**Background**

A consumer brand sells drones for first-person-view flying in homes, halls and calm gardens. It wants a tiny ducted brushless quadcopter (a "whoop") with digital video, made for it under contract. Its pilots hit walls, furniture and floors on every flight and fly near other people. They already own the brand's battery packs.

**Goals**

- 75 mm class: 75 mm between diagonally opposite motors.
- Within 110 × 110 × 55 mm, and at most 60 g ready to fly.
- Three minutes of mixed flying on one pack.
- Full-throttle thrust of at least 1.5 times the weight.
- No turning part may touch a flat wall, floor or ceiling.
- When the craft lands flat on its back, neither lens nor antenna may touch first.
- It survives a 1 m drop onto a hard floor, any way up.
- The pack goes in and out without tools, stays put at 10 g in flight in any direction, and stays put in a head-on crash of 150 g.
- The pilot can set the camera anywhere from level to at least 40 degrees up.
- Propellers, motors and camera can be replaced without soldering.

**Constraints**

- 20,000 a year.
- Use at 5 to 35 °C.
- Battery pack: one lithium polymer pouch cell, 3.8 V, 450 mAh, 30C, 13 g, with a BT2.0 connector. The pouch is 59 × 17 × 7 mm; new and aged cells measure 6.5 to 7.5 mm thick.
- The brand's video kit:
  - transmitter board, 30 mm square, holes on a 25.5 mm square, 6.8 g, 3.1 to 5 V, 4.6 W
  - camera, 14 mm wide, one M2 thread in each side, 3 g
  - 5.8 GHz antenna on a soft 2 mm stem, 1.4 g
- Control is by 2.4 GHz radio.

**Design reasoning**

**What 75 mm leaves room for**

The pack and the video kit weigh 24.2 g before I draw anything, so under 36 g is left for the craft itself. I budget 6 g for the frame, 3.3 g for the canopy and its trim, 1 g for a plate under the cell, 11.6 g for motors with leads, 1.8 g for propellers, 3 g for the flight board and about 3 g for leads and small parts. That comes to about 54 g, which I carry.

A 75 mm diagonal puts the motors at ±26.5 mm, 37.5 mm from the centre. The video board is 30 mm square, and the flight board can share its outline and holes. Set square to the craft, a board's rounded corners would lie about 17 mm from the motor axes, inside the propellers' 20 mm radius. Turned 45 degrees, its corners point into the gaps between the ducts and its flat sides face the motors. Half a board (15.05 mm) plus a duct's outer radius (22.1 mm) is 37.2 mm, which just fits.

That also settles the propeller. One of 45 mm needs a duct about 2.5 mm larger in radius, which runs into the board. One of 31 mm fits easily, but ideal hover power goes as one over the diameter, so it costs 29% more. I take a stock 40 mm three-blade propeller.

**Hover and full throttle**

Each rotor lifts 13.5 g, or 0.132 N, on a disc of 1,257 mm². The air goes down at √(0.132 / (2 × 1.2 × 0.001257)) = 6.6 m/s, so the ideal power is 0.87 W. If a blade this small is 40% efficient, the shaft needs 2.2 W. At an estimated 21,000 rpm that is 1.0 mN m.

An 1102 outrunner of 18,000 KV gives 0.53 mN m per ampere, or 2.65 mN m at the controller's 5 A. It drives the propeller directly, on a 1.5 mm shaft in two ball bearings. The propeller's 1.49 mm bore grips the shaft by friction alone. At about 11 MPa over 20 mm² and a friction of 0.3 it holds some 65 N, or about 50 mN m, far above the motor's 3.2 mN m peak. That is the nominal fit, though: a bore 0.01 mm wider grips nothing, so its tolerance has to be settled with the maker.

The cell is the real limit. I estimate 4.7 A in a hover and 14.5 A at full throttle, where the voltage sags to 3.15 V. After the video kit's share, the motors get about 12 W and 41 W. Thrust goes as power to the two thirds, so full throttle gives roughly twice the weight. The cell's continuous rating is 30 × 0.45 = 13.5 A, so it could bear that for seconds only. The firmware therefore limits the motors to 26 W.

Run down to 3.5 V, the cell gives 10.2 A for those 26 W and the video kit's 5 W, and sags to 3.5 − 10.2 × 0.045 = 3.0 V, below the video board's supply range. A step-up converter on the flight board therefore feeds it 4.8 V.

**A frame that takes the knocks**

A carbon plate with clip-on guards would put joints exactly where the walls hit. I mould ducts, motor seats, board posts and battery cradle as one piece. PP is light and bends before it cracks; in polycarbonate the same 6 g frame would weigh 8 g. At 20,000 a year injection moulding suits it, provided that every face can be reached from above or below.

The ducts are 0.8 mm thick and leave at least 0.6 mm round the blade tips. The propeller hub ends at 15.8 mm above the floor and the duct at 16.5 mm. Each motor seat hangs on four struts that rise to the ring, with a window in each strut to save mass and pass air. Curved webs and cross ribs tie the ducts together, and the ribs carry the posts for board and canopy.

**Holding a cell that varies by a millimetre**

On top of the canopy, the cell would raise the centre of gravity by about 10 mm, so it goes underneath. A rigid sleeve that passes a 7.5 mm cell lets a 6.5 mm one rattle by a full millimetre. Instead, two spring tongues moulded with the frame press the cell onto two straps. The thinnest cell lifts them 0.9 mm, the thickest 1.9 mm. The bar at their root and the front and rear board posts stand 8.4 − 0.9 = 7.5 mm above the straps, which leaves the thickest cell no clearance.

I estimate 1.8 N from each tongue on the thinnest cell. Friction of 0.35 on both faces then holds 2 × 3.6 × 0.35 = 2.5 N, against the 1.3 N that 10 g asks. On the thickest cell each gives about 3.8 N. With an 11 mm lever and a root 4.2 mm wide and 1.9 mm thick, that is about 17 MPa, and PP held there creeps. Once the tongues have lost half their force, a thin cell can slip at 10 g.

Straps and tongues are staggered along the craft, so none covers another in the mould.

Straps alone would leave the pouch bare ahead of, between and behind them, where a sharp edge can set it on fire. Under the straps a plate would lift the craft by its own thickness. So a separate PP plate, 0.8 mm thick, lies level with them and has slots for them; together they cover the whole underside, but for slits of about 0.3 mm. Two screws with sunk heads hold it to posts on the cradle's sides, and it comes off for the USB socket and the head's nose and tail screws.

Past each strap, though, the plate's end hangs on two strips 2.1 mm wide. One newton at its tip, 20 mm away, puts 20 / (2 × 2.1 × 0.8² / 6) = 45 MPa on them, more than PP bears. A snag, or a cell pushed in too low, can so bend an end down and bare the pouch. Both ends need a hold on the frame.

Head-on at 150 g the cell pushes with 19 N. Friction can't hold that, so its nose meets a stop, tied by a 2.6 mm keel to the canopy's front post. I estimate that the stop yields at about 20 N, with the friction on top. That is too close for a lithium cell, so stop and keel must be stronger; their sizes have to be worked out, and with them how keel, post and the web in front share the load. The stop also places the cell so that the craft balances between its rotors.

**The head**

The video board could stand on the flight board's posts, but then its 6.8 g would load the soft mounts that shield the gyro. I hang it from four bosses inside the canopy instead. Canopy, video board, camera and antenna become one head that, with the cell and its plate off, lifts off after four screws and one plug.

The canopy is PP, 0.9 mm thick, with large side openings. They let air reach a board that sheds about 4 W, and they give access to the camera's screws. These openings need a slide on each side of the mould. The camera pivots between two cheeks and is clamped by its two M2 screws. It tilts from 0 to 45 degrees.

Three small PP mouldings go on top. A visor arches to 49.1 mm over the crown and two fins on a saddle reach 48.5 mm. The antenna cap tops out at 46.1 mm and the lens, at full tilt, at 42.5 mm. The third piece, the tail guard, also carries the upper half of a clamp for the antenna's stem, so one screw holds both.

**Boards and wires**

The flight board is 0.8 mm FR4 with four 5 A controllers, gyro and radio receiver. It floats on four silicone dampers. Its motor sockets face down beside the cell, so the motors plug in from below. The usual 1.25 mm plugs would run above their maker's rating there, at about 1.8 A in a hover. I take flat ones rated for the 1.8 × 1.5 × 60 / 54 = 3 A that the throttle limit leaves. That current is an estimate and the rating has no margin over it, so the plugs' heat at the limit has to be measured. They are 1.3 mm wider, and still pass cradle and rib with about 0.3 mm to spare. The motors, spares too, come with them on their leads. The receiver's 31 mm wire, a quarter wave at 2.4 GHz, is pinched in two notches and runs out between the right-hand ducts. The harness between the boards is 55 to 60 mm long, so it can be plugged with the head lying beside the frame. The camera cable and coax have slack for the same kind of work.

**Assembly and service**

Motors go on first, screwed from below. Then come the flight board on its dampers, the motor plugs and the propellers. The head is built separately: saddle, visor, antenna, tail guard, camera, then the video board. It is plugged in and screwed down, at the sides from above and at nose and tail from below. The plate follows from below, with its two screws. The cell slides in from the tail, and its plug goes on last.

**Check against the brief**

- Motor diagonal: met, 75 mm.
- Size: met, 97.2 × 97.2 × 49.1 mm.
- Mass: met by the sum, 54 g, with 6 g left for the changes named here.
- Three minutes: to be tested. Even if the changes bring the craft to 60 g, 1.5 times its weight takes only 12 × (1.5 × 60 / 54)^1.5 = 26 W of the motors' 41 W, and the firmware limits them to that. With 5 W for the video kit, the cell then gives about 31 / 3.4 = 9 A at its nominal voltage. A pilot who stays at the limit empties 0.45 Ah in exactly three minutes, with no reserve. A hover at 60 g takes 12 × (60 / 54)^1.5 = 14 W, or 5.3 A with the video kit. Half the time at the limit and half in that hover makes a mean of (9 + 5.3) / 2 = 7.2 A, which lasts 0.45 × 60 / 7.2 = 3.8 minutes.
- Thrust of 1.5 times the weight: to be tested; I estimate about 2 before that limit, and 1.5 × 60 / 54 = 1.7 with it.
- Turning parts clear of flat surfaces: met.
- Landing flat on its back: met. On its back with the tail low, the antenna still takes the blow.
- 1 m drop: not met on the tail, where any halt shorter than 1,000 / 20 = 50 mm can throw out a thin cell, nor on the nose, where one shorter than 1,000 / 150 = 7 mm loads the stop beyond the 150 g that it already misses; otherwise to be tested.
- Pack without tools: met for a 7 mm cell, with 0.5 mm to spare; not for one of 7.5 mm, which has none until the tongues' bar and two board posts are raised. At 10 g: met on the estimated force of new tongues only; once they have crept, it takes the catch named below. At 150 g head-on: not met; a stop that yields at about 20 N is too close to the cell's 19 N.
- Camera: met, 0 to 45 degrees.
- Replacement without soldering: met.
- 5 to 35 °C: to be tested with the drop, at the cold end, where the cell's thrust and flight time need a test too; at 35 °C the video board's temperature has to be measured.

Four weak spots have to go. One is the stop with its keel. Another is the tail: a tail-first crash can throw out a thin cell at about 20 g, so it needs a catch that opens by hand. No part of the frame reaches down behind the cell to carry one, so its seat and its strength have to be worked out. The third is the plate's free ends: the front one can be held at the stop and the rear one at the catch, once those are worked out.

The fourth is the cradle. The tongues' bar and the front and rear board posts have to rise to clear a 7.5 mm cell. A swollen cell left in place will tire the tongues, so the catch must hold a thin one without their help.

I accept one other: the canopy's nose overhangs the front propellers by about 2 mm, because the camera and its cheeks need the width; its rim arches up there to let air in.

You won't find the catch, the stronger stop and keel, the raised bar and posts or the hold for the plate's ends in the model that follows, and they hold up its release.

design.py (build123d, millimetres) builds the pieces and their assembly, and ends with product, the parts list, where each made piece names the folder of its shop programs. Its other words: bodies: what moves as one, the first standing still; joins: how the copies of a body hold; joints: a tree, each at 0 in the pose drawn; holds_by: the pair that keeps a setting, or hand, or load; stops: copies that meet at the end of a range; followers: pushed along until they touch; cables: drawn only; order: each copy with the way it comes from, and how far; show: about six seconds of the product at work; limbs: a latch, tab or flap that bends as part of its piece; yearly: how many are made in a year; spec: the ratings, loads, sizes and flows of such a product; drives: what moves each axis; balances: it walks, flies, swims or balances. Part 1 of 2:

FILE: design.py
"""HD: a 75 mm brushless whoop quadcopter for one cell, with digital video. The nose points to -x."""

import functools
import math

from build123d import *


ON = (Align.CENTER, Align.CENTER, Align.MIN)
UNDER = (Align.CENTER, Align.CENTER, Align.MAX)
DRAFT = 1
LEAST_DRAFT = 0.6

# Screws: M1.4 throughout, but for the camera's M2
SCREW_D = 1.4
SCREW_PITCH = 0.3
SCREW_HEAD = (2.4, 0.7)
SCREW_FLANGE = (3, 0.25)
PILOT_D = 1.1
CLEAR_D = 1.6
TIP_ROOM = 0.5  # under a screw in a blind hole
BOSS_D = 3.3
SCREW_LENGTHS = {"Motor screw": 3, "Visor screw": 4, "Canopy screw": 5, "Stack screw": 6}
CAMERA_SCREW = (2, 4, 3.5, 1.3)  # thread, length, head, height of the head

# Frame
MOTOR_XY = 26.5
RING_TOP = 16.5
LIP_R = 22.1
RING_OUTSIDE = [(21.4, 10.5), (21.5, 13.6), (LIP_R, 16.1), (LIP_R, RING_TOP)]
RING_INSIDE = [(19.7, 10.2), (20.6, 11.2), (20.68, 13.6), (21.3, RING_TOP)]
BAND_BOTTOM = 12.15  # at the motor's axis; the band is deepest towards the middle of the craft
BAND_SLOPE = 2.3
STRUT_ANGLE = 58
STRUT_W = (5.8, 2.1)  # where neighbours meet, and beyond the ring
STRUT_BLEND = 13.5
STRUT_UNDERSIDE = [(7.5, 0.6), (16.8, 4.6), (21.6, 12.4)]
STRUT_TOP_MID = (15.1, 4.9)
STRUT_GUSSET = 1.3  # the blend between a strut and its band
FORK = [(6.2, -2.6, 0.7), (16.9, 0, 0.55), (6.2, 2.6, 0.7)]
SEAT_R = 7.6
SEAT_Z = 2.3
SEAT_T = 1.3
SEAT_RECESS_R = 5
CLIP_RELIEF_D = 3
WEB_CENTRE = 44.8
WEB_T = 0.8
RIB_T = 1.1
LUG = (43.2, 7.4, 5.2, 2.3, 3)  # x, y, diameter, hole, height of the two eyes at the tail
LUG_TAB = [(43.3, 13.4), (47.7, 9.4)]
BOARD_POST = 25.5 / math.sqrt(2)  # the whoop boards' 25.5 mm square, turned 45 degrees
BOARD_POST_Z = (8.4, 12.4)
POST_FLOOR = 0.6  # closes each screw's hole against the cell
CANOPY_POST = 22.3
END_POST_Z, SIDE_POST_Z = 13.5, 12.5  # undersides of the canopy's posts
BOARD_POCKET = 31
AERIAL_NOTCH = (0.8, 1.2)  # width and depth, in the right-hand rib and web; they pinch the wire
AERIAL_REST = (33.4, 3.4, 1.6)  # y, width and thickness of the pad round the web's notch

# Cradle, and the cell that it holds in flight
CELL = (59, 17, 7)
CELL_NOSE = -31  # against its stop the cell puts the centre of gravity between the rotors
CRADLE_T = 0.9
CELL_PLAY = 0.6  # across the cradle's floor
CRADLE_ROOF = 8.4  # passes a pouch that has swollen to 7.5
CRADLE_TOP = 11
STRAP_W = 3
STRAP_X = 10.5
RAMP = (1.4, 0.4)  # length and end of the lead-in at a strap's rear edge
LIP = (-3.8, 4.6)  # rear end and width of the lip that carries the cell's nose onto the front strap
RAIL = [(11.6, 6.4), (15.6, 10.6)]
ROOT_BAR = (4.8, 9)  # from x, to x
# Two spring tongues press the cell on its straps. They are drawn free: a 7 mm cell lifts each 1.4 (2.8 N), one of 6.5 still 0.9 (1.8 N)
TONGUE = (5.8, 4.2)  # y, width; the USB socket of the floating board hangs free between the two
TONGUE_UNDERSIDE = [(-8, 6.5), (-6.8, 6.5), (-2.2, CRADLE_ROOF), (ROOT_BAR[0], CRADLE_ROOF)]
TONGUE_TOP = [(-8, 7.7), (-7.2, 7.7), (-2.6, 9.7), (ROOT_BAR[0] - 1, 10.3), (ROOT_BAR[0], CRADLE_TOP)]
CELL_STOP = (5, 2.2, 3.5)  # width, thickness, bottom
KEEL = [(CELL_NOSE, 8.6), (-28.5, 8.6), (-24.4, END_POST_Z)]  # underside of the rib that ties the stop to the canopy's post
KEEL_T = 2.6
STOP_TOP = 13.5

# Belly plate, level with the straps, which stand in its slots
PLATE = (-32, 29, 17.6, 0.8)  # front, rear, width, thickness
PLATE_POST = (10.9, 1.6)  # y of its two screws, and the underside of their posts

# BT2.0 battery connector: the cell's keyed nose enters the plug's shroud
CELL_HEAD = (5, 7, 4.6)
KEY_NOSE = (3.6, 5, 2.8, 1)  # length, width, height, and its two cut corners
BATTERY_PLUG = (8.6, 6.4, 4.2)
PLUG_TAIL = BATTERY_PLUG[0] - KEY_NOSE[0]
PLUG_PLAY = 0.1
BATTERY_PIN = (1, 3, 2)  # diameter, length in the sleeve, spacing
BATTERY_SLEEVE_D = 1.5
LEAD_LOOP = (4, 3)  # radius, and the straight behind the plug

# Canopy: side profiles (x, z) along the spine and along the shoulder's crease
WALL = 0.9
SPINE = [(-28, 14), (-26.9, 22.5), (-25.2, 29), (-22.2, 36), (-17.3, 41.6), (-10.5, 43.5), (-3, 43.3), (4, 40.8), (10, 36.4), (16, 30.2), (21, 23.2), (25.3, 14)]
CREASE = [(-24.8, 14), (-24, 22.5), (-23, 28.5), (-21.3, 34), (-18, 38.3), (-11, 39.5), (-4, 38.7), (2.5, 37.1), (8, 34.4), (13.3, 29.8), (17.6, 23), (21.5, 14)]
CREASE_Y = 10
CREASE_R = 1.2
SHOULDER = (26, 0.6, 0.3)  # y of its far edge, and the crease's scale there in x and z
# Half widths of the flank at FLANK_X, one row for each height
FLANK_X = [-29, -24, -19, -13, -7, -3, 0, 3, 7, 12, 18, 26.5]
FLANK = {
    13: [1.6, 6.5, 10.2, 13.4, 17.8, 21.4, 22.6, 21.2, 17.2, 12.6, 8.6, 2.4],
    21.5: [1.4, 6.3, 10.0, 13.0, 16.7, 19.6, 20.5, 19.4, 16.0, 12.1, 8.2, 2.2],
    30: [1.2, 6.1, 9.8, 12.4, 14.3, 15.4, 15.6, 15.1, 13.7, 11.5, 7.9, 2.0],
    38.5: [1.0, 5.9, 9.6, 12.0, 12.6, 12.4, 12.2, 12.0, 11.8, 10.8, 7.6, 1.8],
    47: [0.8, 5.7, 9.4, 11.7, 12.0, 11.6, 11.3, 11.1, 10.9, 10.3, 7.3, 1.6],
}
SCOOP = (-1.6, 17.6, 31.4, 3.8)  # x, y, z and radius of the dish round the oval hole
# Openings seen from the side: corners (x, z, radius)
FRONT_WINDOW = [(-19.7, 31.5, 1.5), (-19.7, 35.2, 1.5), (-14, 36.4, 8), (-9.3, 35.8, 3.2), (-9.3, 24.6, 2.7)]
OVAL_HOLE = [(-3.2, 29.2, 1.2), (-3.3, 33, 1.2), (0.4, 33, 1.3), (-0.3, 29.2, 1.2)]
REAR_OPENING = [(-4.9, 17.6, 3.4), (-4.9, 25.2, 2.2), (2.1, 25.2, 0.2), (2.3, 31.4, 3), (10.6, 30.2, 5), (16.4, 23.2, 8), (19.2, 17.6, 1)]
RIM_ARCH = [(-26, RING_TOP), (-15.5, 20), (-4.6, RING_TOP)]
LENS_SLOT = (10.6, 28.8, -15.7, 3.6)  # width, bottom, rear end, radius there
FOOT = (5.2, 1.1)  # width, thickness
FOOT_INSIDE_Y = 20.5  # the video board's corner passes here
CHEEK = (-18.8, -11.1, 30.8, 1.1)  # front, rear, bottom, thickness
SPARE_HOLE = (-17.5, 33.2, 1.2)
VIDEO_BOSS_TOP = 26.8
END_BOSS_TOP = 21
NOSE_BRACKET_TOP = 26.2
TILT_STOP_X = -8.6

# Trim
VISOR_ARCH = [(0, 49.1), (2.2, 48.5), (6.5, 45.2), (11.5, 39.4)]
VISOR_T = 1.3
TRIM_EDGE = 0.5
VISOR_PLAN = [(-18.4, 0, 3), (-15.7, 6.7, 6), (-12.2, 10.4, 1), (-7.3, 10.4, 1), (-4.2, 0, 3)]
VISOR_SLOTS = [
    [(-15.9, 0.7), (-15.2, 2.6), (-6.1, 2.6), (-5.5, 0.7)],
    [(-14.4, 4), (-13.6, 5.9), (-7.1, 5.9), (-6.5, 4)],
    [(-12.9, 7.1), (-11.3, 9.6), (-8.5, 9.6), (-7.8, 7.1)],
]
VISOR_SCREW = (-10, 8.5, 41.8)  # x, y and height of the head's seat
SADDLE_T = 1.4
SADDLE_PLAN = [(-4.1, 0, 3), (-1.4, 10.5, 0.4), (1.2, 10.5, 0.4), (3.6, 7, 1), (3, 0, 3)]
FIN_ROOT = [(-1.5, 10.8, 39.3), (-0.5, 11.5, 37.4), (5.6, 12.1, 40.1), (7.7, 11.8, 42.5), (4.3, 9.7, 44.5), (4.1, 8.6, 44.4), (2.4, 5.8, 41.4), (-1.4, 7, 41.5), (-1.2, 7, 38), (3.4, 6.5, 37), (7.4, 10.2, 41.5)]
FIN_BLADE = [(4.2, 9.2, 44.1), (13.8, 11.9, 48.5), (15.1, 13.1, 47.4), (15.9, 13.3, 46.1), (8.1, 11.9, 39), (5.2, 11.3, 40.2), (6.2, 11.3, 41.6)]
FIN_INSIDE = [(4.2, 8.3, 44.1), (13.8, 11, 48.5), (15.7, 12.1, 46.2), (7.9, 10.5, 39), (5.2, 8.45, 40.2)]
SADDLE_SCREW = (2.7, 8.3, 36)
GUARD_LIFT = (1.6, 3.1)  # its strap's underside and top, off the crown
GUARD_FRONT = (40.3, 41.6)  # underside and top where the strap runs level
GUARD_PLAN = [(5.9, 0, 3), (7, 3.8, 1), (22.4, 3.8, 0.5), (22.4, 0, 0)]
GUARD_END = [(17.4, 25.6), (23, 29.4)]
GUARD_SLOT = (3.6, 10.3, 36.6)  # width, and x and z of its front end; the stem rises through it
GUARD_FOOT_X = 17.8
GUARD_SCREW = (8.2, 0, 32.4)
TRIM_POST = (3, 1.1)  # diameter of the saddle's posts, and the floor of their sockets and the guard's in the canopy

# Video antenna
ANTENNA_AT = (19.2, 0, 33)
ANTENNA_RISE = 23
STEM = (2, -9.7, 8.8)  # diameter, from, to
STEM_COLLAR = (2.8, 0.8)  # at the sleeve's inner end, in front of the jaws
CAP_NECK = (4, 10.2, 3.3, 11.8)  # diameter and end of its bead, diameter and end of its waist
CAP_RING = (7.4, 0.3)  # the raised ring on the cap's base
CAP = (9.6, 22.8)

# The stem's clamp: the lower jaw is the canopy's, the upper one the guard's, and the guard's screw draws them shut
JAWS = (STEM[1] + STEM_COLLAR[1], -3.5)  # from and to, along the stem
JAW_BORE = 1.8  # squeezes the stem's soft sleeve by a tenth
JAW_GAP = 0.2
JAW_W = 3.2
JAW_REACH = 8  # behind the screw
JAW_PLAY = 0.2
JAW_T = 1.9  # from the stem's axis to a jaw's back
JAW_WINDOW_X = 9.7  # collar and U.FL plug pass between here and the lower jaw

# Camera: the 14 mm "nano" size
PIVOT = (-14.4, 0, 34.3)
TILT = 30
TILT_MOST = 45
CAMERA = (14, 13, 6.8)  # width, height, and its back behind the pivot
LENS = (8.6, 7.6, 2.2)  # diameter, its face before the pivot, length of the head
LENS_NECK_D = 7
LENS_STEP = (7.2, 0.25)  # the retaining ring inside the head's rim

# Motor 1102, from its mounting face up
MOTOR_PCD = 6.6  # the three M1.4 holes of an 1102 motor
LEAD_ANGLE = 38  # where the front left motor's lead leaves
SHAFT = (1.5, 0.1, 13.3)  # diameter, from, to
BASE_T = 1.9
TUBE = (5, 6.1)  # diameter, top
BEARING = (4, 1.2, (1.2, 4.9))  # 681X: diameter, width, and where each stands
TERMINAL = (0.4, 7.6)  # thickness and reach of the terminal board
STATOR = (11, 3.7, 2, 9)  # diameter, underside, height, teeth
COIL = (3.3, 4.8, 0.6)  # from radius, to radius, build
MAGNET = (5.65, 6.4, 3.3, 2.8, 12)  # inner and outer radius, underside, height, count
BELL = (13.6, 3, 6.5)  # diameter, and the steel ring from, to
CAP_TOP = 7.4
PROP_SEAT = 8.5

# Propeller: blade rows (radius, leading edge y, z, trailing edge y, z, thickness)
PROP_D = 40
HUB = (8, 5)
HUB_HOLES = (4.8, 1.7, -10)  # spacing, diameter, angle from the first blade
HUB_EDGE = 0.4
PROP_BORE = 1.49  # a plain bore that grips the 1.5 mm shaft all round, as tightly as PC bears for good
PROP_LEAD_IN = 0.3
BLADE = [(3, 2.1, 4.1, -2.1, 0.75, 0.9), (6, 2.9, 4.3, -3.1, 0.7, 0.75), (9, 3.7, 4.5, -3.7, 0.9, 0.65), (12, 3.2, 4.2, -4.1, 1.2, 0.6),
         (15, 2.3, 3.8, -4.1, 1.6, 0.5), (17.8, 1.4, 3.6, -3.9, 2.1, 0.45), (20.5, 0, 4.9, -3.5, 4, 0.35)]
AEROFOIL = [(0, 0), (0.045, 0.55), (0.14, 0.88), (0.3, 1), (0.5, 0.92), (0.7, 0.68), (0.86, 0.36), (0.955, 0.12), (1, 0)]  # along the chord, share of the thickness
BLADE_EDGE = 0.22
BLADE_CAMBER = 0.05  # of the chord

# Boards
BOARD = (30.1, 2.3, 0.8)  # side, corner radius, thickness
BOARD_Z = 13.6
BOARD_TURN = 45
DAMPER_SEAT_D = 2.6
DAMPER = (4, 3.6, 1.5)  # diameter, free height, bore
DAMPER_FLANGE = (DAMPER[1] - BOARD[2]) / 2
DAMPER_SQUEEZE = DAMPER_FLANGE - (BOARD_Z - BOARD_POST_Z[1])  # of each flange, between post and screw
MOTOR_SOCKET = (5.4, 4.5, 1.2)  # flat, 3 pins at 1.2 mm, 3 A
MOTOR_SOCKET_AT = (4.3, 13.6)
PLUG_PITCH = 1.2
SH_SOCKET = (6, 2.9, 4.25)  # JST SH, 4 pins at 1.0 mm
LEAD_PADS = (12.6, 1.9)
HARNESS_PADS = [(-13.6 + k, -5.9 - k) for k in range(4)]
AERIAL_PAD = (-2.8, 16.6)
AERIAL = (0.9, 31)  # diameter and length: a quarter wave at 2.4 GHz
VIDEO_TOP = 21
VIDEO_T = 1
VIDEO_SHIELD = (18, 20, 1.6, -1)  # length, width, height, and how far it lies off the middle
COAX_SOCKET = (4.4, -13.2)
CAMERA_SOCKET = (10, 3, 1.2)  # for the camera's micro-coax cable
CAMERA_SOCKET_X = 1.5
HARNESS_SOCKET = (6.6, 4.5, 1.2)  # 4 pins, under the video board; the plug is pressed straight in
HARNESS_SOCKET_AT = (11.5, 3.3)  # along the board's edges
HARNESS_PITCH = 1.2
FLAT_PLUG_HEAD = 1.2
READOUT_SOCKET = (9.4, 8.2)


def rounded(corners):
    """A face through corners (u, v, radius)."""
    face = Face(Wire.make_polygon([c[:2] for c in corners]))
    for u, v, r in corners:
        if r:
            face = face.fillet_2d(r, [face.vertices().sort_by_distance((u, v, 0))[0]])
    return face if face.normal_at().Z > 0 else -face


def both_sides(half):
    """The corners of a plan that is symmetric about y = 0, from its +y half."""
    return half + [(x, -y, *rest) for x, y, *rest in half[-2:0:-1]]


def polar(r, angle):
    return r * math.cos(math.radians(angle)), r * math.sin(math.radians(angle))


def hang(face, top, bottom):
    """The face as a wall or post from top to bottom, with draft towards the bottom."""
    return Solid.extrude_taper(Pos(0, 0, top) * -face, (0, 0, bottom - top), DRAFT)


def sideways(face, y0, y1):
    """A face drawn in (x, z), pushed along y."""
    return Solid.extrude(Plane.XZ.offset(-y0) * face, (0, y1 - y0, 0))


def over(profile, plan, top):
    """All between a side profile (x, z) and the height top that lies within the plan, with draft towards the bottom."""
    (x0, z0), (x1, z1) = profile[0], profile[-1]
    outline = Wire.make_polygon([(x0 - 5, z0), *profile, (x1 + 5, z1), (x1 + 5, top + 1), (x0 - 5, top + 1)])
    with BuildPart() as body:
        add(hang(plan, top, min(z for _, z in profile) - 1))
        add(sideways(Face(outline), -20, 20), mode=Mode.INTERSECT)
    return body.part


def between(x0, x1, width, y=0):
    return block((x0 + x1) / 2, y, x1 - x0, width)


def block(x, y, length, width, angle=0):
    return Pos(x, y) * Rot(0, 0, angle) * Face.make_rect(length, width)


def disc(x, y, d):
    return Pos(x, y) * Face(Wire.make_circle(d / 2))


def pin(x, y, d, z0, z1):
    return Solid.make_cylinder(d / 2, z1 - z0, Plane((x, y, z0)))


def with_mirror(shape, plane=Plane.XZ):
    return [shape, shape.mirror(plane)]


def four_ways(shape):
    return [s for half in with_mirror(shape) for s in with_mirror(half, Plane.YZ)]


QUARTERS = (0, 90, 180, 270)
FRONT_LEFT = Pos(-MOTOR_XY, -MOTOR_XY)
ANTENNA = Plane(ANTENNA_AT, x_dir=(0, 1, 0), z_dir=(polar(1, ANTENNA_RISE)[0], 0, polar(1, ANTENNA_RISE)[1]))


# ---------------------------------------------------------------- frame


def star(grow):
    """Plan of four struts that blend into a motor seat."""
    root, tip = (width / 2 + grow for width in STRUT_W)
    far = LIP_R + 2
    with BuildSketch() as plan:
        Circle(far - 0.5)
        with PolarLocations(0, 4):
            add(rounded([(root, root, STRUT_BLEND - grow), (far, tip, 0), (far, far, 0), (tip, far, 0)]), mode=Mode.SUBTRACT)
    return plan.face()


def flare(bottom, throat, lip):
    """A ring's wall in section: straight to the throat, then curving out."""
    wall = Line(bottom, throat)
    TangentArc(throat, lip, tangent=wall % 1)


def gusset(angle):
    """The blend on both sides of the strut at that angle, where it meets the band's underside."""
    z = BAND_BOTTOM - LIP_R * math.tan(math.radians(BAND_SLOPE)) * math.cos(math.radians(angle - 45)) + 0.15
    side, r = STRUT_W[1] / 2 - 0.2, STRUT_GUSSET + 0.3
    with BuildPart() as blend:
        with BuildSketch(Plane.YZ.offset(RING_INSIDE[0][0] - 1)):
            with Locations((0, z)):
                Rectangle(2 * (side + r) - 0.4, r - 0.2, align=(Align.CENTER, Align.MAX))
            with Locations((-side - r, z - r), (side + r, z - r)):
                Circle(r, mode=Mode.SUBTRACT)
        extrude(amount=4)
    return blend.part.rotate(Axis.Z, angle)


def duct_blank():
    """The front left ring with its struts and half of each web, still full inside."""
    web_at = (MOTOR_XY - WEB_CENTRE, MOTOR_XY)
    reach = math.hypot(*web_at)
    with BuildPart() as web:
        with BuildSketch(Plane.XZ):
            back = reach - RING_OUTSIDE[0][0] + WEB_T
            front = [(reach - r + 0.12, z) for r, z in RING_OUTSIDE]
            with BuildLine():
                flare(*front[:3])
                Polyline(*front[2:], (back + 0.12, RING_TOP), (back, front[0][1]), front[0])
            make_face()
        revolve(axis=Axis.Z, revolution_arc=math.degrees(math.atan2(web_at[1], -web_at[0])))
    with BuildPart() as bowl:
        with BuildSketch(Plane.XZ):
            with BuildLine():
                Polyline(STRUT_UNDERSIDE[2], (LIP_R + 0.08, RING_TOP), (0, RING_TOP), (0, SEAT_Z - SEAT_T), (SEAT_RECESS_R, SEAT_Z - SEAT_T), (SEAT_RECESS_R + 0.2, STRUT_UNDERSIDE[0][1]), STRUT_UNDERSIDE[0])
                ThreePointArc(*STRUT_UNDERSIDE)
            make_face()
        revolve(axis=Axis.Z)
    with BuildPart() as struts:
        loft([Pos(0, 0, z) * star((z - RING_TOP) * math.tan(math.radians(DRAFT))) for z in (-1, RING_TOP + 1)], ruled=True)
        add(bowl.part, mode=Mode.INTERSECT)
        with BuildSketch(Plane.XY.offset(-1)):
            with PolarLocations(0, 4):
                add(rounded(FORK))
        extrude(amount=STRUT_TOP_MID[1] + 2.5, mode=Mode.SUBTRACT)
    with BuildPart() as band:
        with BuildSketch(Plane.XZ):
            with BuildLine():
                flare(*RING_OUTSIDE[:3])
                Polyline(*RING_OUTSIDE[2:], (0, RING_TOP), (0, RING_OUTSIDE[0][1]), RING_OUTSIDE[0])
            make_face()
        revolve(axis=Axis.Z)
    with BuildPart() as gussets:
        add([gusset(STRUT_ANGLE + a) for a in QUARTERS])
        add(band.part, mode=Mode.INTERSECT)
        add(bowl.part, mode=Mode.INTERSECT)
    with BuildPart() as duct:
        add(band.part)
        add(with_mirror(Pos(*web_at) * web.part.mirror(Plane.XZ), Plane((0, 0, 0), z_dir=(1, -1, 0))))
        lean = math.tan(math.radians(BAND_SLOPE)) / math.sqrt(2)
        split(bisect_by=Plane((0, 0, BAND_BOTTOM), z_dir=(lean, lean, 1)))
        add(struts.part, rotation=(0, 0, STRUT_ANGLE))
        add(gussets.part)
    return FRONT_LEFT * duct.part


def duct_room():
    """The air inside the front left ring, down to the struts, and the holes of its motor seat."""
    with BuildPart() as room:
        with BuildSketch(Plane.XZ):
            with BuildLine():
                Line(*RING_INSIDE[:2])
                flare(*RING_INSIDE[1:])
                Polyline(RING_INSIDE[-1], (RING_INSIDE[-1][0], RING_TOP + 1), (0, RING_TOP + 1), (0, SEAT_Z), (SEAT_R, SEAT_Z))
                ThreePointArc((SEAT_R, SEAT_Z), STRUT_TOP_MID, RING_INSIDE[0])
            make_face()
        revolve(axis=Axis.Z)
        with BuildSketch(Plane.XY.offset(SEAT_Z)):
            Circle(CLIP_RELIEF_D / 2)
            with PolarLocations(MOTOR_PCD / 2, 3, LEAD_ANGLE + 180):
                Circle(CLEAR_D / 2)
        extrude(amount=-SEAT_T - 0.5)
    return FRONT_LEFT * room.part


@functools.cache
def frame_blank():
    """The frame as seen from below: every wall still runs up to the rings' top."""
    span = lambda x: 2 * (MOTOR_XY - math.sqrt(RING_INSIDE[1][0] ** 2 - (MOTOR_XY - x) ** 2))
    rail_y = (CELL[1] + CELL_PLAY) / 2 + 0.5
    with BuildPart() as rail:
        with BuildSketch(Plane.XZ.offset(-rail_y - 1)):
            Polygon(*RAIL, (RAIL[1][0], RING_TOP), (-RAIL[1][0], RING_TOP), *[(-x, z) for x, z in RAIL[::-1]], align=None)
        extrude(amount=2)
        add(hang(block(0, rail_y, 40, CRADLE_T + 0.35), RING_TOP + 1, 0), mode=Mode.INTERSECT)
    stop_w, stop_t, stop_z = CELL_STOP
    x, y, d, _, high = LUG
    inward = math.degrees(math.atan2(MOTOR_XY - y, MOTOR_XY - x))
    with BuildSketch() as lug:
        with Locations(Pos(x, y) * Rot(0, 0, inward) * Pos(d / 2, 0)):
            SlotCenterToCenter(d, d)
    (x0, y0), (x1, y1) = LUG_TAB
    tab = block((x0 + x1) / 2, (y0 + y1) / 2, math.dist(*LUG_TAB), WEB_T + 0.1, math.degrees(math.atan2(y1 - y0, x1 - x0)))
    with BuildPart() as blank:
        add(four_ways(duct_blank()))
        for angle in QUARTERS:
            turn, post_z = Rot(0, 0, angle), SIDE_POST_Z if angle % 180 else END_POST_Z
            add([turn * hang(block(BOARD_POST, 0, RIB_T + 0.15, span(BOARD_POST)), RING_TOP, BOARD_POST_Z[0] + 1.6),
                 turn * hang(disc(BOARD_POST, 0, BOSS_D + 0.7), RING_TOP, BOARD_POST_Z[0]),
                 turn * hang(block(CANOPY_POST, 0, RIB_T, span(CANOPY_POST)), RING_TOP, post_z + 0.5),
                 turn * hang(disc(CANOPY_POST, 0, BOSS_D), RING_TOP, post_z)])
        add(with_mirror(rail.part))
        add([hang(block(side * STRAP_X, 0, STRAP_W + 0.3, CELL[1] + CELL_PLAY + 2 * CRADLE_T + 0.4), CRADLE_TOP + 1, 0) for side in (-1, 1)])
        add([hang(between(-STRAP_X, LIP[0], LIP[1]), CRADLE_T + 1, 0), hang(between(*ROOT_BAR, 2 * rail_y), CRADLE_TOP + 1, CRADLE_ROOF)])
        add(with_mirror(over(TONGUE_UNDERSIDE, between(TONGUE_UNDERSIDE[0][0], ROOT_BAR[0] + 1, TONGUE[1], TONGUE[0]), CRADLE_TOP + 1)))
        add([hang(between(CELL_NOSE - stop_t - 0.2, CELL_NOSE + 0.15, stop_w), RING_TOP, stop_z), over(KEEL, between(CELL_NOSE - 1, -CANOPY_POST, KEEL_T), RING_TOP)])
        add(hang(block(AERIAL_PAD[0], *AERIAL_REST), RING_TOP, RING_TOP - 2 * AERIAL_NOTCH[1]))
        add([*with_mirror(hang(lug.face(), RING_TOP, RING_TOP - high)), *with_mirror(hang(tab, RING_TOP, RING_TOP - high - 0.5))])
        add(with_mirror(hang(disc(0, PLATE_POST[0], BOSS_D + 0.3), CRADLE_TOP - 0.5, PLATE_POST[1])))
        add(with_mirror(pin(0, PLATE_POST[0], PILOT_D, 0, PLATE[3] + SCREW_LENGTHS["Canopy screw"] + TIP_ROOM)), mode=Mode.SUBTRACT)
    return blank.part


@functools.cache
def frame_rooms():
    """All that is open from above: the ducts, the board's pocket, the cradle's straps and tongues, the notches and the holes."""
    ramp = lambda x: [(x - RAMP[0], CRADLE_T), (x, RAMP[1])]
    inside, top = CELL[1] + CELL_PLAY + 0.4, CRADLE_TOP + 1
    with BuildPart() as straps:
        add([over(ramp(x + STRAP_W / 2), block(x, 0, STRAP_W + 0.8, inside), top) for x in (-STRAP_X, STRAP_X)])
        add(hang(between(-STRAP_X - 1, LIP[0], LIP[1] + 0.2), CRADLE_T, 0), mode=Mode.SUBTRACT)
        add(over(ramp(LIP[0]), between(-STRAP_X, LIP[0] + 0.5, LIP[1] + 0.6), top))
    with BuildSketch() as pocket:
        RectangleRounded(BOARD_POCKET, BOARD_POCKET, 3.4, rotation=45)
    with BuildSketch() as well:
        Rectangle(BOARD_POCKET - 0.6, BOARD_POCKET - 0.6, rotation=45)
        Rectangle(28, CELL[1] + 4, mode=Mode.INTERSECT)
    with BuildPart() as middle:
        add([hang(pocket.face(), RING_TOP + 1, BOARD_POST_Z[1]), hang(well.face(), BOARD_POST_Z[1] + 1, CRADLE_TOP)])
        add([straps.part, over(TONGUE_TOP, between(-STRAP_X, ROOT_BAR[0] + 1, inside - 0.1), top)])
        add([pin(*polar(BOARD_POST, a), PILOT_D, BOARD_POST_Z[0] + POST_FLOOR, RING_TOP) for a in QUARTERS])
    holes = [pin(*polar(CANOPY_POST, a), PILOT_D if a % 180 else CLEAR_D, SIDE_POST_Z - 0.5, RING_TOP + 1) for a in QUARTERS]
    holes += with_mirror(pin(*LUG[:2], LUG[3], RING_TOP - LUG[4] - 0.5, RING_TOP + 1))
    notches = [hang(block(AERIAL_PAD[0], y, AERIAL_NOTCH[0] + 0.05, 4.4), RING_TOP + 1, RING_TOP - AERIAL_NOTCH[1]) for y in (CANOPY_POST, AERIAL_REST[0])]
    over_stop = hang(between(CELL_NOSE - CELL_STOP[1] + 0.3, SPINE[0][0], CELL_STOP[0] + 1), RING_TOP + 1, STOP_TOP)
    return [*four_ways(duct_room()), middle.part, *holes, *notches, over_stop]


def make_frame():
    with BuildPart() as frame:
        add(frame_blank())
        add(frame_rooms(), mode=Mode.SUBTRACT)
    return frame.part


def make_belly_plate():
    """Covers the cell's underside round the straps and the lip; the heads of its two screws are sunk."""
    x0, x1, width, thick = PLATE
    y, post = PLATE_POST
    rise = lambda face, high, z=0: Solid.extrude_taper(Pos(0, 0, z) * face, (0, 0, high), DRAFT)
    slots = [block(side * STRAP_X, 0, STRAP_W + 0.4, CELL[1] + CELL_PLAY + 2 * CRADLE_T + 0.6) for side in (-1, 1)]
    slots.append(between(-STRAP_X, LIP[0] + 0.3, LIP[1] + 0.6))
    with BuildPart() as plate:
        add(rise(rounded([(x0, -width / 2, 2), (x1, -width / 2, 2), (x1, width / 2, 2), (x0, width / 2, 2)]), thick))
        add(rise(between(-STRAP_X - 4, STRAP_X + 4, 2 * y + 2.4), thick))
        add(with_mirror(rise(disc(0, y, SCREW_HEAD[0] + 1.7), post)))
        add([rise(slot, thick + 0.3, -0.1) for slot in slots], mode=Mode.SUBTRACT)
        add([*with_mirror(pin(0, y, SCREW_HEAD[0] + 0.5, -0.1, thick)), *with_mirror(pin(0, y, CLEAR_D, thick - 0.5, post + 0.1))], mode=Mode.SUBTRACT)
    return plate.part


# ---------------------------------------------------------------- canopy and trim


def shifted(points, by):
    """An open curve's points, moved square to it: outward for a curve that runs clockwise."""
    out = []
    for k, (u, v) in enumerate(points):
        (u0, v0), (u1, v1) = points[max(k - 1, 0)], points[min(k + 1, len(points) - 1)]
        step = by / math.hypot(u1 - u0, v1 - v0)
        out.append((u - (v1 - v0) * step, v + (u1 - u0) * step))
    return out


def steps(points):
    """Parameters for splines through rows like this one, so that a loft's lines run from point to point."""
    run = [0]
    for a, b in zip(points, points[1:]):
        run.append(run[-1] + math.dist(a, b))
    return run


@functools.cache
def crown(lift=0.0):
    """The arched top of the canopy with its two shoulders, lift outside its skin."""

    def section(points, y):
        arch = Edge.make_spline([(x, y, z) for x, z in points], parameters=steps(SPINE))
        return Wire([arch, Edge.make_line(arch @ 1, arch @ 0)])

    far_y, sx, sz = SHOULDER
    y, base = CREASE_Y + 0.65 * lift, CREASE[0][1]
    crease = shifted(CREASE, 0.8 * lift)
    far = shifted([(x * sx, base + (z - base) * sz) for x, z in CREASE], 1.5 * lift)
    with BuildPart() as body:
        add(Solid.make_loft([section(crease, -y), section(shifted(SPINE, lift), 0), section(crease, y)]))
        add([Solid.make_loft([section(crease, side * y), section(far, side * far_y)]) for side in (-1, 1)])
    return body.part


@functools.cache
def dome(lift=0.0):
    """The canopy as one full body, lift outside its skin: the crown between the flanks, less the two dishes."""

    def section(z, widths):
        row = shifted(list(zip(FLANK_X, widths)), lift)
        right, left = (Edge.make_spline([(x, side * max(y, 0.2), z) for x, y in row], parameters=FLANK_X) for side in (1, -1))
        return Wire([right, Edge.make_line(right @ 1, left @ 1), left, Edge.make_line(left @ 0, right @ 0)])

    x, y, z, r = SCOOP
    with BuildPart() as dish:
        with BuildSketch(Plane.XZ):
            with BuildLine():
                bowl = CenterArc((0, z), r - lift, -90, 87)
                Polyline(bowl @ 1, bowl @ 1 + Vector(0.5, 10), (0, (bowl @ 1).Y + 10), bowl @ 0)
            make_face()
        revolve(axis=Axis.Z)
    with BuildPart() as body:
        add(Solid.make_loft([section(z, widths) for z, widths in FLANK.items()]))
        add(crown(lift), mode=Mode.INTERSECT)
        if not lift:
            creases = body.edges().filter_by(lambda e: e.bounding_box().max.Z > RING_TOP and e.bounding_box().size.Y > 1 and abs(e.center().Y) > 1)
            fillet(creases, CREASE_R)
        add(with_mirror(Pos(x, y) * Rot(0, 0, 90) * dish.part), mode=Mode.SUBTRACT)
    return body.part


def side_openings():
    """The three openings of the +y flank, as far out as a slide reaches."""
    return [sideways(rounded(corners), 3, 30) for corners in (FRONT_WINDOW, OVAL_HOLE, REAR_OPENING)]


def cheek_holes():
    """The pivot's hole and the spare hole in the +y cheek."""
    holes = [(PIVOT[0], PIVOT[2], CAMERA_SCREW[0] + 0.1), SPARE_HOLE]
    return [sideways(disc(*hole), CAMERA[0] / 2 - 0.5, 14) for hole in holes]


def lens_slot():
    """The slot of the lens, open upward, and the well over the nose bracket."""
    width, bottom, rear, radius = LENS_SLOT
    with BuildPart() as slot:
        with BuildSketch(Plane.YZ.offset(-32)):
            with Locations((0, bottom + 15)):
                SlotOverall(30, width, rotation=90)
        extrude(amount=32 + rear + 1)
        with BuildSketch(Plane.XY.offset(bottom - 1)):
            with Locations((rear - 10, 0)):
                RectangleRounded(20, width + 0.4, radius)
        extrude(amount=23, mode=Mode.INTERSECT)
        add(hang(block(-BOARD_POST - 2.4, 0, 8.8, BOSS_D + 1), bottom + 2, NOSE_BRACKET_TOP))
    return slot.part


def canopy_underside():
    """All below the canopy's rim, which arches over the front rings."""
    with BuildSketch() as arch:
        with BuildLine():
            ThreePointArc(*RIM_ARCH)
            Polyline(RIM_ARCH[2], (RIM_ARCH[2][0], 12), (RIM_ARCH[0][0], 12), RIM_ARCH[0])
        make_face()
    with BuildPart() as under:
        with Locations((0, 0, RING_TOP)):
            Box(80, 60, 12, align=UNDER)
        add(with_mirror(sideways(arch.face(), 2.6, 30)))
    return under.part


def by_stem(along, up):
    """The place (x, z) so far along the antenna's axis and above it."""
    x, _, z = ANTENNA.from_local_coords((0, up, along))
    return x, z


def jaw_bore():
    return Solid.make_cylinder(JAW_BORE / 2, JAWS[1] - JAWS[0] + 1, ANTENNA.offset(JAWS[0] - 0.5))


def jaw_plan(width):
    """A slot from the guard's screw to behind the jaws."""
    with BuildSketch() as plan:
        with Locations((GUARD_SCREW[0] + JAW_REACH / 2, 0)):
            SlotCenterToCenter(JAW_REACH, width)
    return plan.face()


def jaw_housing(top):
    """Holds the guard's screw and the lower jaw, whose front face stops the stem's collar."""
    up = (GUARD_SCREW[2] - by_stem(JAWS[0], 0)[1]) / math.cos(math.radians(ANTENNA_RISE))
    return over([by_stem(JAWS[0], up), by_stem(JAWS[0], -JAW_T), by_stem(JAWS[1], -JAW_T)], jaw_plan(JAW_W + JAW_PLAY + 2 * WALL + 0.3), top)


def jaw_pocket():
    """The socket of the guard's post and jaw, down to the lower jaw's face and groove."""
    seat, face = GUARD_SCREW[2] + TRIM_POST[1], [by_stem(along, -JAW_GAP / 2) for along in (JAWS[0] - 1.2, JAWS[1] + 0.5)]
    with BuildPart() as pocket:
        add([over([(JAW_WINDOW_X - 0.05, seat), (JAW_WINDOW_X, face[0][1]), *face], jaw_plan(JAW_W + JAW_PLAY + 0.4), 41), jaw_bore()])
    return pocket.part


def canopy_ribs():
    """What hangs inside the canopy, each running up through the crown: cheeks, nose bracket, bosses, the tilt stop and the antenna's jaw."""
    top = 46
    front, rear, bottom, thick = CHEEK
    lean = lambda z: (z - PIVOT[2]) * math.tan(math.radians(LEAST_DRAFT))
    y0, y1 = CAMERA[0] / 2, CAMERA[0] / 2 + thick
    with BuildPart() as cheek:
        with BuildSketch(Plane.YZ.offset(front - 1)):
            Polygon((y0 - lean(bottom - 1), bottom - 1), (y1 + lean(bottom - 1), bottom - 1), (y1 + lean(top), top), (y0 - lean(top), top), align=None)
        extrude(amount=rear - front + 2)
        add(sideways(rounded([(front, bottom, 0.6), (rear, bottom, 1.5), (rear + 0.3, top, 0), (front - 0.3, top, 0)]), y0 - 1, y1 + 1), mode=Mode.INTERSECT)
    wider = lambda d, z: d + 2 * (top - z) * math.tan(math.radians(DRAFT))
    boss = lambda x, y, z, d=BOSS_D: hang(disc(x, y, wider(d, z)), top, z)
    return [
        *with_mirror(cheek.part),
        *with_mirror(hang(block(0, BOARD_POST - 1.5, wider(BOSS_D - 0.3, VIDEO_TOP), 2), top, VIDEO_TOP + 0.3)),
        boss(-CANOPY_POST, 0, RING_TOP - 1), boss(-BOARD_POST, 0, VIDEO_TOP), boss(BOARD_POST, 0, VIDEO_TOP),
        hang(block(-CANOPY_POST - 3, 0, 6, wider(WALL, RING_TOP)), top, RING_TOP - 1),
        hang(block(-BOARD_POST - 2, 0, 4, wider(RIB_T, VIDEO_TOP)), top, VIDEO_TOP + 0.3),
        hang(block(TILT_STOP_X, 0, 1.2, 4), top, PIVOT[2] + CAMERA[1] / 2),
        *with_mirror(boss(*VISOR_SCREW[:2], VISOR_SCREW[2] - SCREW_LENGTHS["Visor screw"] - 0.2, 2.8)),
        *with_mirror(boss(*SADDLE_SCREW, TRIM_POST[0] + 1.8)), jaw_housing(top),
    ]


def canopy_bosses():
    """The bosses that show outside: the video board's two in the rear openings, the one at the tail, and the end of the antenna's jaw."""
    with BuildPart() as side:
        with BuildSketch(Plane.XY.offset(VIDEO_TOP)):
            with Locations((0, BOARD_POST)):
                Circle(BOSS_D / 2)
                Rectangle(BOSS_D, BOSS_D / 2, align=(Align.CENTER, Align.MAX))
        extrude(amount=VIDEO_BOSS_TOP - VIDEO_TOP, taper=-LEAST_DRAFT)
        fillet(side.edges().group_by(Axis.Z)[-1].sort_by(Axis.Y)[1:], 1.2)
    with BuildPart() as tail:
        add(hang(disc(CANOPY_POST, 0, BOSS_D + 0.2), END_BOSS_TOP + 1.4, RING_TOP - 1))
        fillet(tail.edges().group_by(Axis.Z)[-1], 1.2)
    jaw = Face(Wire.make_polygon([by_stem(JAWS[1], 0.2), by_stem(JAWS[1], -3.9), by_stem(JAWS[1] - 2.3, 0.2)]))
    return [*with_mirror(side.part), tail.part, sideways(jaw, -JAW_W / 2, JAW_W / 2)]


def canopy_feet():
    with BuildPart() as foot:
        with BuildSketch(Plane.XY.offset(RING_TOP - 1)):
            with BuildLine():
                tip = CenterArc((0, CANOPY_POST), FOOT[0] / 2, 35, 110)
                Polyline(tip @ 1, (-4.9, 18.2), (4.9, 18.2), tip @ 0)
            make_face()
        extrude(amount=FOOT[1] + 1)
    return with_mirror(foot.part)


def canopy_room():
    """The inside of the dome; the wall is thicker behind each foot."""
    with BuildPart() as room:
        add(dome(-WALL))
        add(with_mirror(hang(block(0, FOOT_INSIDE_Y + 2, 12, 4.1), VIDEO_TOP, 12)), mode=Mode.SUBTRACT)
    return room.part


def trim_post(screw, high, play=0):
    """The post over a screw that comes from inside the canopy; with play, its socket."""
    x, y, z = screw
    d, floor = TRIM_POST
    return hang(disc(x, y, d + play + 2 * high * math.tan(math.radians(DRAFT))), z + floor + high, z + floor)


def trim_sockets():
    return [*with_mirror(trim_post(SADDLE_SCREW, 4, 0.3)), jaw_pocket()]


def canopy_pins():
    """The upright holes of the screws."""
    pins = [pin(*polar(BOARD_POST, a), PILOT_D, VIDEO_TOP - 1, VIDEO_TOP - VIDEO_T + SCREW_LENGTHS["Canopy screw"] + TIP_ROOM) for a in QUARTERS]
    pins += [pin(side * CANOPY_POST, 0, PILOT_D, RING_TOP - 1, END_POST_Z + SCREW_LENGTHS["Stack screw"] + TIP_ROOM) for side in (-1, 1)]
    pins += with_mirror(pin(0, CANOPY_POST, CLEAR_D, RING_TOP - 1, RING_TOP + FOOT[1]))
    for x, y, z in (SADDLE_SCREW, GUARD_SCREW):
        pins += [pin(x, v, CLEAR_D, z - 1, z + 4.5) for v in {y, -y}]
    pins += with_mirror(pin(*VISOR_SCREW[:2], PILOT_D, VISOR_SCREW[2] - 5, VISOR_SCREW[2]))
    return pins


def make_canopy():
    with BuildPart() as ribs:
        add(canopy_ribs())
        add(dome(-WALL / 2), mode=Mode.INTERSECT)
    with BuildPart() as canopy:
        add([dome(), *canopy_feet()])
        add(canopy_room(), mode=Mode.SUBTRACT)
        add([s for opening in side_openings() for s in with_mirror(opening)], mode=Mode.SUBTRACT)
        add([ribs.part, *canopy_bosses()])
        add([canopy_underside(), lens_slot(), *trim_sockets()], mode=Mode.SUBTRACT)
        add([*canopy_pins(), *(s for hole in cheek_holes() for s in with_mirror(hole))], mode=Mode.SUBTRACT)
    return canopy.part


def upright(face, z0=15, z1=55):
    return Solid.extrude(Pos(0, 0, z0) * face, (0, 0, z1 - z0))


def top_edges(blank):
    """The edges between a trim piece's arched top and its upright sides."""
    top = blank.faces().filter_by(lambda f: f.normal_at().Z > 0.2).sort_by(SortBy.AREA)[-1]
    return top.edges().filter_by(lambda e: e.bounding_box().max.Z > blank.bounding_box().min.Z + 0.1)


def visor_arch(lift):
    """All under the visor's arch, lift outside its top."""
    points = shifted([(-y, z) for y, z in VISOR_ARCH[:0:-1]] + VISOR_ARCH, lift)
    with BuildPart() as arch:
        with BuildSketch(Plane.YZ.offset(-21)):
            with BuildLine():
                Spline(*points)
                Polyline(points[-1], (points[-1][0], 30), (points[0][0], 30), points[0])
            make_face()
        extrude(amount=20)
    return arch.part


def visor_blank():
    """The visor as seen from above, full down to the canopy."""
    with BuildPart() as blank:
        add(upright(rounded(both_sides(VISOR_PLAN)), 35))
        add(visor_arch(0), mode=Mode.INTERSECT)
        fillet(top_edges(blank.part), TRIM_EDGE)
        add(visor_slots(VISOR_SLOTS[2:], VISOR_SCREW[2]), mode=Mode.SUBTRACT)
    return blank.part


def visor_slots(slots, floor):
    return [s for slot in slots for s in with_mirror(upright(rounded([(x, y, 0.6) for x, y in slot]), floor))]


def visor_holes():
    return [*visor_slots(VISOR_SLOTS[:2], 36), *with_mirror(pin(*VISOR_SCREW[:2], CLEAR_D, 36, VISOR_SCREW[2]))]


def visor_room():
    """The canopy, and the air between it and the visor."""
    with BuildPart() as room:
        add(visor_arch(-VISOR_T))
        add(with_mirror(upright(block(VISOR_SCREW[0] - 0.3, VISOR_SCREW[1] + 2.5, 6.6, 9))), mode=Mode.SUBTRACT)  # the pads under the screws
        add(crown())
    return room.part


def make_visor():
    with BuildPart() as visor:
        add(visor_blank())
        add(visor_room(), mode=Mode.SUBTRACT)
        add(visor_holes(), mode=Mode.SUBTRACT)
    return visor.part


def fins():
    """Root and blade of each fin."""
    root = ConvexPolyhedron(FIN_ROOT, mode=Mode.PRIVATE).solid()
    blade = ConvexPolyhedron(FIN_BLADE + FIN_INSIDE, mode=Mode.PRIVATE).solid()
    return [*with_mirror(root), *with_mirror(blade)]


def saddle_posts():
    return with_mirror(trim_post(SADDLE_SCREW, 2.4))


def saddle_blank():
    with BuildPart() as blank:
        add(upright(rounded(both_sides(SADDLE_PLAN)), 32))
        add(crown(SADDLE_T), mode=Mode.INTERSECT)
        add([*fins(), *saddle_posts()])
    return blank.part


def saddle_room():
    """The canopy with its two sockets, and the screws' holes."""
    x, y, z = SADDLE_SCREW
    with BuildPart() as room:
        add(crown())
        add(saddle_posts(), mode=Mode.SUBTRACT)
        add(with_mirror(pin(x, y, PILOT_D, z - 2, z + SCREW_LENGTHS["Canopy screw"] + TIP_ROOM)))
    return room.part


def make_fin_saddle():
    with BuildPart() as saddle:
        add(saddle_blank())
        add(saddle_room(), mode=Mode.SUBTRACT)
    return saddle.part


def guard_blank():
    """The tail guard as seen from above, full down to the canopy: a fork, with the upper jaw's back at the bottom of its slot."""
    width, x, z = GUARD_SLOT
    back = [(x, z), by_stem(JAWS[1], JAW_T), by_stem(JAWS[1], -4), (by_stem(JAWS[1], -4)[0] + 0.2, 21)]
    with BuildPart() as blank:
        add(upright(rounded(both_sides(GUARD_PLAN)), 22))
        add(crown(GUARD_LIFT[1]), mode=Mode.INTERSECT)
        fillet(top_edges(blank.part), TRIM_EDGE)
        split(bisect_by=Plane.XY.offset(GUARD_FRONT[1]), keep=Keep.BOTTOM)
        add(over(back, between(x, GUARD_END[1][0] + 1, width + 0.4), GUARD_FRONT[1] + 1), mode=Mode.SUBTRACT)
    return blank.part


def guard_jaw():
    """The guard's post and, behind it, the upper jaw."""
    step = by_stem(JAWS[0], 2.7)
    underside = [(step[0] - 0.05, GUARD_SCREW[2] + TRIM_POST[1]), step, by_stem(JAWS[0], JAW_GAP / 2), by_stem(JAWS[1] + 1, JAW_GAP / 2)]
    with BuildPart() as jaw:
        add(over(underside, jaw_plan(JAW_W + 0.3), GUARD_FRONT[1]))
        add(jaw_bore(), mode=Mode.SUBTRACT)
    return jaw.part


def guard_room():
    """The canopy, the air between it and the guard's strap, and the screw's hole."""
    x, y, z = GUARD_SCREW
    with BuildPart() as room:
        add(crown(GUARD_LIFT[0]))
        add(upright(block(GUARD_FOOT_X + 5, 0, 10, 10)), mode=Mode.SUBTRACT)  # its feet
        add(upright(block(14, 0, 20, 9), z1=GUARD_FRONT[0]), mode=Mode.INTERSECT)
        add(sideways(Face(Wire.make_polygon([GUARD_END[0], (GUARD_END[0][0], 16), (GUARD_END[1][0] + 1, 16), GUARD_END[1]])), -5, 5))
        add(crown())
        add(guard_jaw(), mode=Mode.SUBTRACT)
        add(pin(x, y, PILOT_D, z, z + SCREW_LENGTHS["Canopy screw"] + TIP_ROOM))
    return room.part


def make_tail_guard():
    with BuildPart() as guard:
        add(guard_blank())
        add(guard_room(), mode=Mode.SUBTRACT)
    return guard.part


# ---------------------------------------------------------------- propellers and dampers


def blade_line(r, y0, z0, y1, z1, thick, side):
    """An aerofoil's upper face (side 1) or lower face (-1); both edges end in a narrow land."""
    depth = thick * math.hypot(y0 - y1, z0 - z1) / (y0 - y1)
    half = lambda share: (BLADE_EDGE + (depth - BLADE_EDGE) * share) / 2
    points = [(r, y0 + (y1 - y0) * t, z0 + (z1 - z0) * t + 4 * t * (1 - t) * BLADE_CAMBER * (y0 - y1) + side * half(share)) for t, share in AEROFOIL]
    return Edge.make_spline(points, parameters=list(range(len(AEROFOIL))))


def blade_section(*row):
    upper, lower = blade_line(*row, 1), blade_line(*row, -1)
    return Wire([upper, Edge.make_line(upper @ 1, lower @ 1), lower, Edge.make_line(lower @ 0, upper @ 0)])


def propeller_body():
    """Hub and blades of the propeller that turns anticlockwise, seen from above."""
    blade = Solid.make_loft([blade_section(*row) for row in BLADE])
    with BuildPart() as body:
        with BuildSketch():
            Circle(HUB[0] / 2)
        extrude(amount=HUB[1], taper=LEAST_DRAFT)
        fillet(body.edges().group_by(Axis.Z)[-1], HUB_EDGE)
        with PolarLocations(0, 3):
            add(blade)
        Cylinder(PROP_D / 2, HUB[1] + 1, align=ON, mode=Mode.INTERSECT)
    return body.part


def propeller_holes():
    """The bore for a 1.5 mm motor shaft with its lead-in, and the two spare screw holes."""
    r = PROP_BORE / 2
    with BuildPart() as bore:
        Cylinder(r, HUB[1], align=ON)
        Cone(r + PROP_LEAD_IN, r, PROP_LEAD_IN, align=ON)
    return [bore.part, *(Solid.extrude_taper(disc(*polar(HUB_HOLES[0] / 2, HUB_HOLES[2] + a), HUB_HOLES[1]), (0, 0, HUB[1]), LEAST_DRAFT) for a in (0, 180))]


@functools.cache
def make_propeller_ccw():
    with BuildPart() as propeller:
        add(propeller_body())
        add(propeller_holes(), mode=Mode.SUBTRACT)
    return propeller.part


def make_propeller_cw():
    with BuildPart() as propeller:
        mirror(make_propeller_ccw(), about=Plane.XZ)
    return propeller.part


def damper_body():
    r, high, low = DAMPER[0] / 2, DAMPER[1], DAMPER_FLANGE
    neck = DAMPER_SEAT_D / 2 + 0.03
    with BuildPart() as body:
        with BuildSketch(Plane.XZ):
            Polygon((0, 0), (r - 0.4, 0), (r, 0.6), (r, low), (neck, low), (neck, low + BOARD[2]), (r, low + BOARD[2]), (r, high - 0.6), (r - 0.4, high), (0, high), align=None)
        revolve(axis=Axis.Z)
    return body.part


def make_damper():
    with BuildPart() as damper:
        add(damper_body())
        Cylinder(DAMPER[2] / 2, DAMPER[1], align=ON, mode=Mode.SUBTRACT)
    return damper.part


# ---------------------------------------------------------------- the motor's parts


def ring(outer, inner, z0, z1):
    with BuildPart() as part:
        with BuildSketch(Plane.XY.offset(z0)):
            Circle(outer / 2)
            Circle(inner / 2, mode=Mode.SUBTRACT)
        extrude(amount=z1 - z0)
    return part.part


def make_motor_base():
    with BuildPart() as base:
        with BuildSketch():
            Circle(TUBE[0] / 2 + 0.5)
            with PolarLocations(MOTOR_PCD / 2, 3, 60):
                Circle(1.4)
        extrude(amount=BASE_T)
        fillet(base.edges().filter_by(Axis.Z).filter_by(lambda e: math.hypot(e.center().X, e.center().Y) < MOTOR_PCD / 2), 0.8)
        Cylinder(TUBE[0] / 2, TUBE[1], align=ON)
        Cylinder(BEARING[0] / 2 - 0.4, TUBE[1], align=ON, mode=Mode.SUBTRACT)
        add([pin(0, 0, BEARING[0], 0, BEARING[2][0] + BEARING[1]), pin(0, 0, BEARING[0], BEARING[2][1], TUBE[1])], mode=Mode.SUBTRACT)
        with PolarLocations(MOTOR_PCD / 2, 3, 60):
            Cylinder(SCREW_D / 2, BASE_T, align=ON, mode=Mode.SUBTRACT)
    return base.part


def make_terminal_board():
    with BuildPart() as board:
        with BuildSketch(Plane.XY.offset(BASE_T)):
            Circle(TUBE[0] / 2 + 2)
            with Locations((TERMINAL[1] / 2, 0)):
                RectangleRounded(TERMINAL[1], 4, 0.6)
            Circle(TUBE[0] / 2, mode=Mode.SUBTRACT)
        extrude(amount=TERMINAL[0])
    return board.part


def make_stator_stack():
    d, z, high, teeth = STATOR
    with BuildPart() as stack:
        with BuildSketch(Plane.XY.offset(z)):
            Circle(d / 2)
            Circle(d / 2 - 0.45, mode=Mode.SUBTRACT)
            with PolarLocations(d / 2, teeth, 180 / teeth):
                Rectangle(2, 0.8, mode=Mode.SUBTRACT)
            with PolarLocations((d + TUBE[0]) / 4, teeth):
                Rectangle((d - TUBE[0]) / 2 - 0.4, 0.9)
            Circle(TUBE[0] / 2 + 0.6)
            Circle(TUBE[0] / 2, mode=Mode.SUBTRACT)
        extrude(amount=high)
    return stack.part


def make_winding():
    _, z, high, teeth = STATOR
    r0, r1, build = COIL
    with BuildPart() as coil:
        with BuildSketch(Plane.YZ.offset(r0)):
            with Locations((0, z + high / 2)):
                RectangleRounded(0.9 + 2 * build, high + 2 * build, 0.8)
                Rectangle(0.9, high, mode=Mode.SUBTRACT)
        extrude(amount=r1 - r0)
    with BuildPart() as winding:
        with PolarLocations(0, teeth):
            add(coil.part)
        add(ring(2 * r0 + 0.8, 2 * r0 - 0.4, z - build - 0.1, z - 0.2))  # the wires that cross from coil to coil
    return winding.part


def make_bearing_outer():
    return ring(BEARING[0], 2.8, 0, BEARING[1])


def make_bearing_inner():
    return ring(2.7, SHAFT[0], 0, BEARING[1])

def make_shaft():
    d, z0, z1 = SHAFT
    with BuildPart() as shaft:
        add(pin(0, 0, d, z0, z1))
        chamfer(shaft.edges().filter_by(GeomType.CIRCLE), 0.15)
        add(ring(d + 1, d - 0.4, BEARING[2][0] - 0.3, BEARING[2][0]), mode=Mode.SUBTRACT)
    return shaft.part


def make_shaft_clip():
    with BuildPart() as clip:
        add(ring(2.6, SHAFT[0] - 0.4, BEARING[2][0] - 0.3, BEARING[2][0]))
        Box(2, 0.8, 4, align=(Align.MIN, Align.CENTER, Align.CENTER), mode=Mode.SUBTRACT)
    return clip.part


def make_shim():
    return ring(2.5, SHAFT[0], TUBE[1], TUBE[1] + 0.2)


def make_bell_cap():
    r, top = BELL[0] / 2, BELL[2]
    seat = MAGNET[2] + MAGNET[3]
    with BuildPart() as cap:
        with BuildSketch(Plane.XZ):
            Polygon((SHAFT[0] / 2, TUBE[1] + 0.2), (1.3, TUBE[1] + 0.2), (1.9, top + 0.2), (MAGNET[0] + 0.2, top + 0.2), (MAGNET[0] + 0.2, seat), (MAGNET[1], seat), (MAGNET[1], top), (r, top),
                    (r - 0.7, CAP_TOP), (2.4, CAP_TOP), (2, PROP_SEAT), (SHAFT[0] / 2, PROP_SEAT), align=None)
        revolve(axis=Axis.Z)
        with BuildSketch(Plane.XY.offset(top)):
            with PolarLocations(0, 5):
                add(rounded([(2.7, -0.9, 0.5), (5.2, -2.6, 0.7), (5.9, 0, 3), (5.2, 2.6, 0.7), (2.7, 0.9, 0.5)]))
        extrude(amount=2, mode=Mode.SUBTRACT)
    return cap.part


def make_rotor_ring():
    return ring(BELL[0], 2 * MAGNET[1], BELL[1], BELL[2])


def make_magnet():
    r0, r1, z, high, count = MAGNET
    with BuildPart() as magnet:
        with BuildSketch(Plane.XZ):
            Polygon((r0, z), (r1, z), (r1, z + high), (r0, z + high), align=None)
        revolve(axis=Axis.Z, revolution_arc=0.8 * 360 / count)
    return magnet.part


# ---------------------------------------------------------------- electrics


def board_plate(thick, hole):
    with BuildPart() as plate:
        with BuildSketch():
            RectangleRounded(BOARD[0], BOARD[0], BOARD[1])
            with PolarLocations(BOARD_POST, 4, 45):
                Circle(hole / 2, mode=Mode.SUBTRACT)
        extrude(amount=thick)
    return plate.part


def make_flight_board():
    return board_plate(BOARD[2], DAMPER_SEAT_D)


def socket(length, width, high, wall=0.45):
    """A shrouded header, open at its top, with a keyway in one long wall."""
    with BuildPart() as shroud:
        Box(length, width, high, align=ON)
        with Locations((0, 0, high)):
            Box(length - 2 * wall, width - 2 * wall, high - 1.2, align=UNDER, mode=Mode.SUBTRACT)
            with Locations((0, width / 2)):
                Box(1.6, 2 * wall + 0.2, high - 2, align=UNDER, mode=Mode.SUBTRACT)
    return shroud.part


def make_motor_socket():
    return flat_socket(*MOTOR_SOCKET)


def make_motor_plug():
    return flat_plug(*MOTOR_SOCKET)


def make_usb_socket():
    return socket(*SH_SOCKET)


def keyed(length, width, corner, z0, z1):
    """A block with one corner cut off."""
    with BuildPart() as body:
        with BuildSketch(Plane.XY.offset(z0)) as plan:
            Rectangle(length, width)
            chamfer(plan.vertices().sort_by_distance((length, width, 0))[0], corner)
        extrude(amount=z1 - z0)
    return body.part


def flat_socket(length, width, high):
    """A low shrouded header, keyed by one corner."""
    with BuildPart() as shroud:
        Box(length, width, high, align=ON)
        add(keyed(length - 0.9, width - 0.9, 0.9, 0.3, high), mode=Mode.SUBTRACT)
    return shroud.part


def flat_plug(length, width, high):
    """Its plug, with the wires leaving the head sideways."""
    with BuildPart() as plug:
        add(keyed(length - 0.87, width - 0.87, 0.9, 0.35, high))
        chamfer(plug.edges().group_by(Axis.Z)[0], 0.15)
        with Locations((0, 0, high)):
            Box(length, width, FLAT_PLUG_HEAD, align=ON)
    return plug.part


def make_harness_socket():
    return flat_socket(*HARNESS_SOCKET)


def make_harness_plug():
    return flat_plug(*HARNESS_SOCKET)
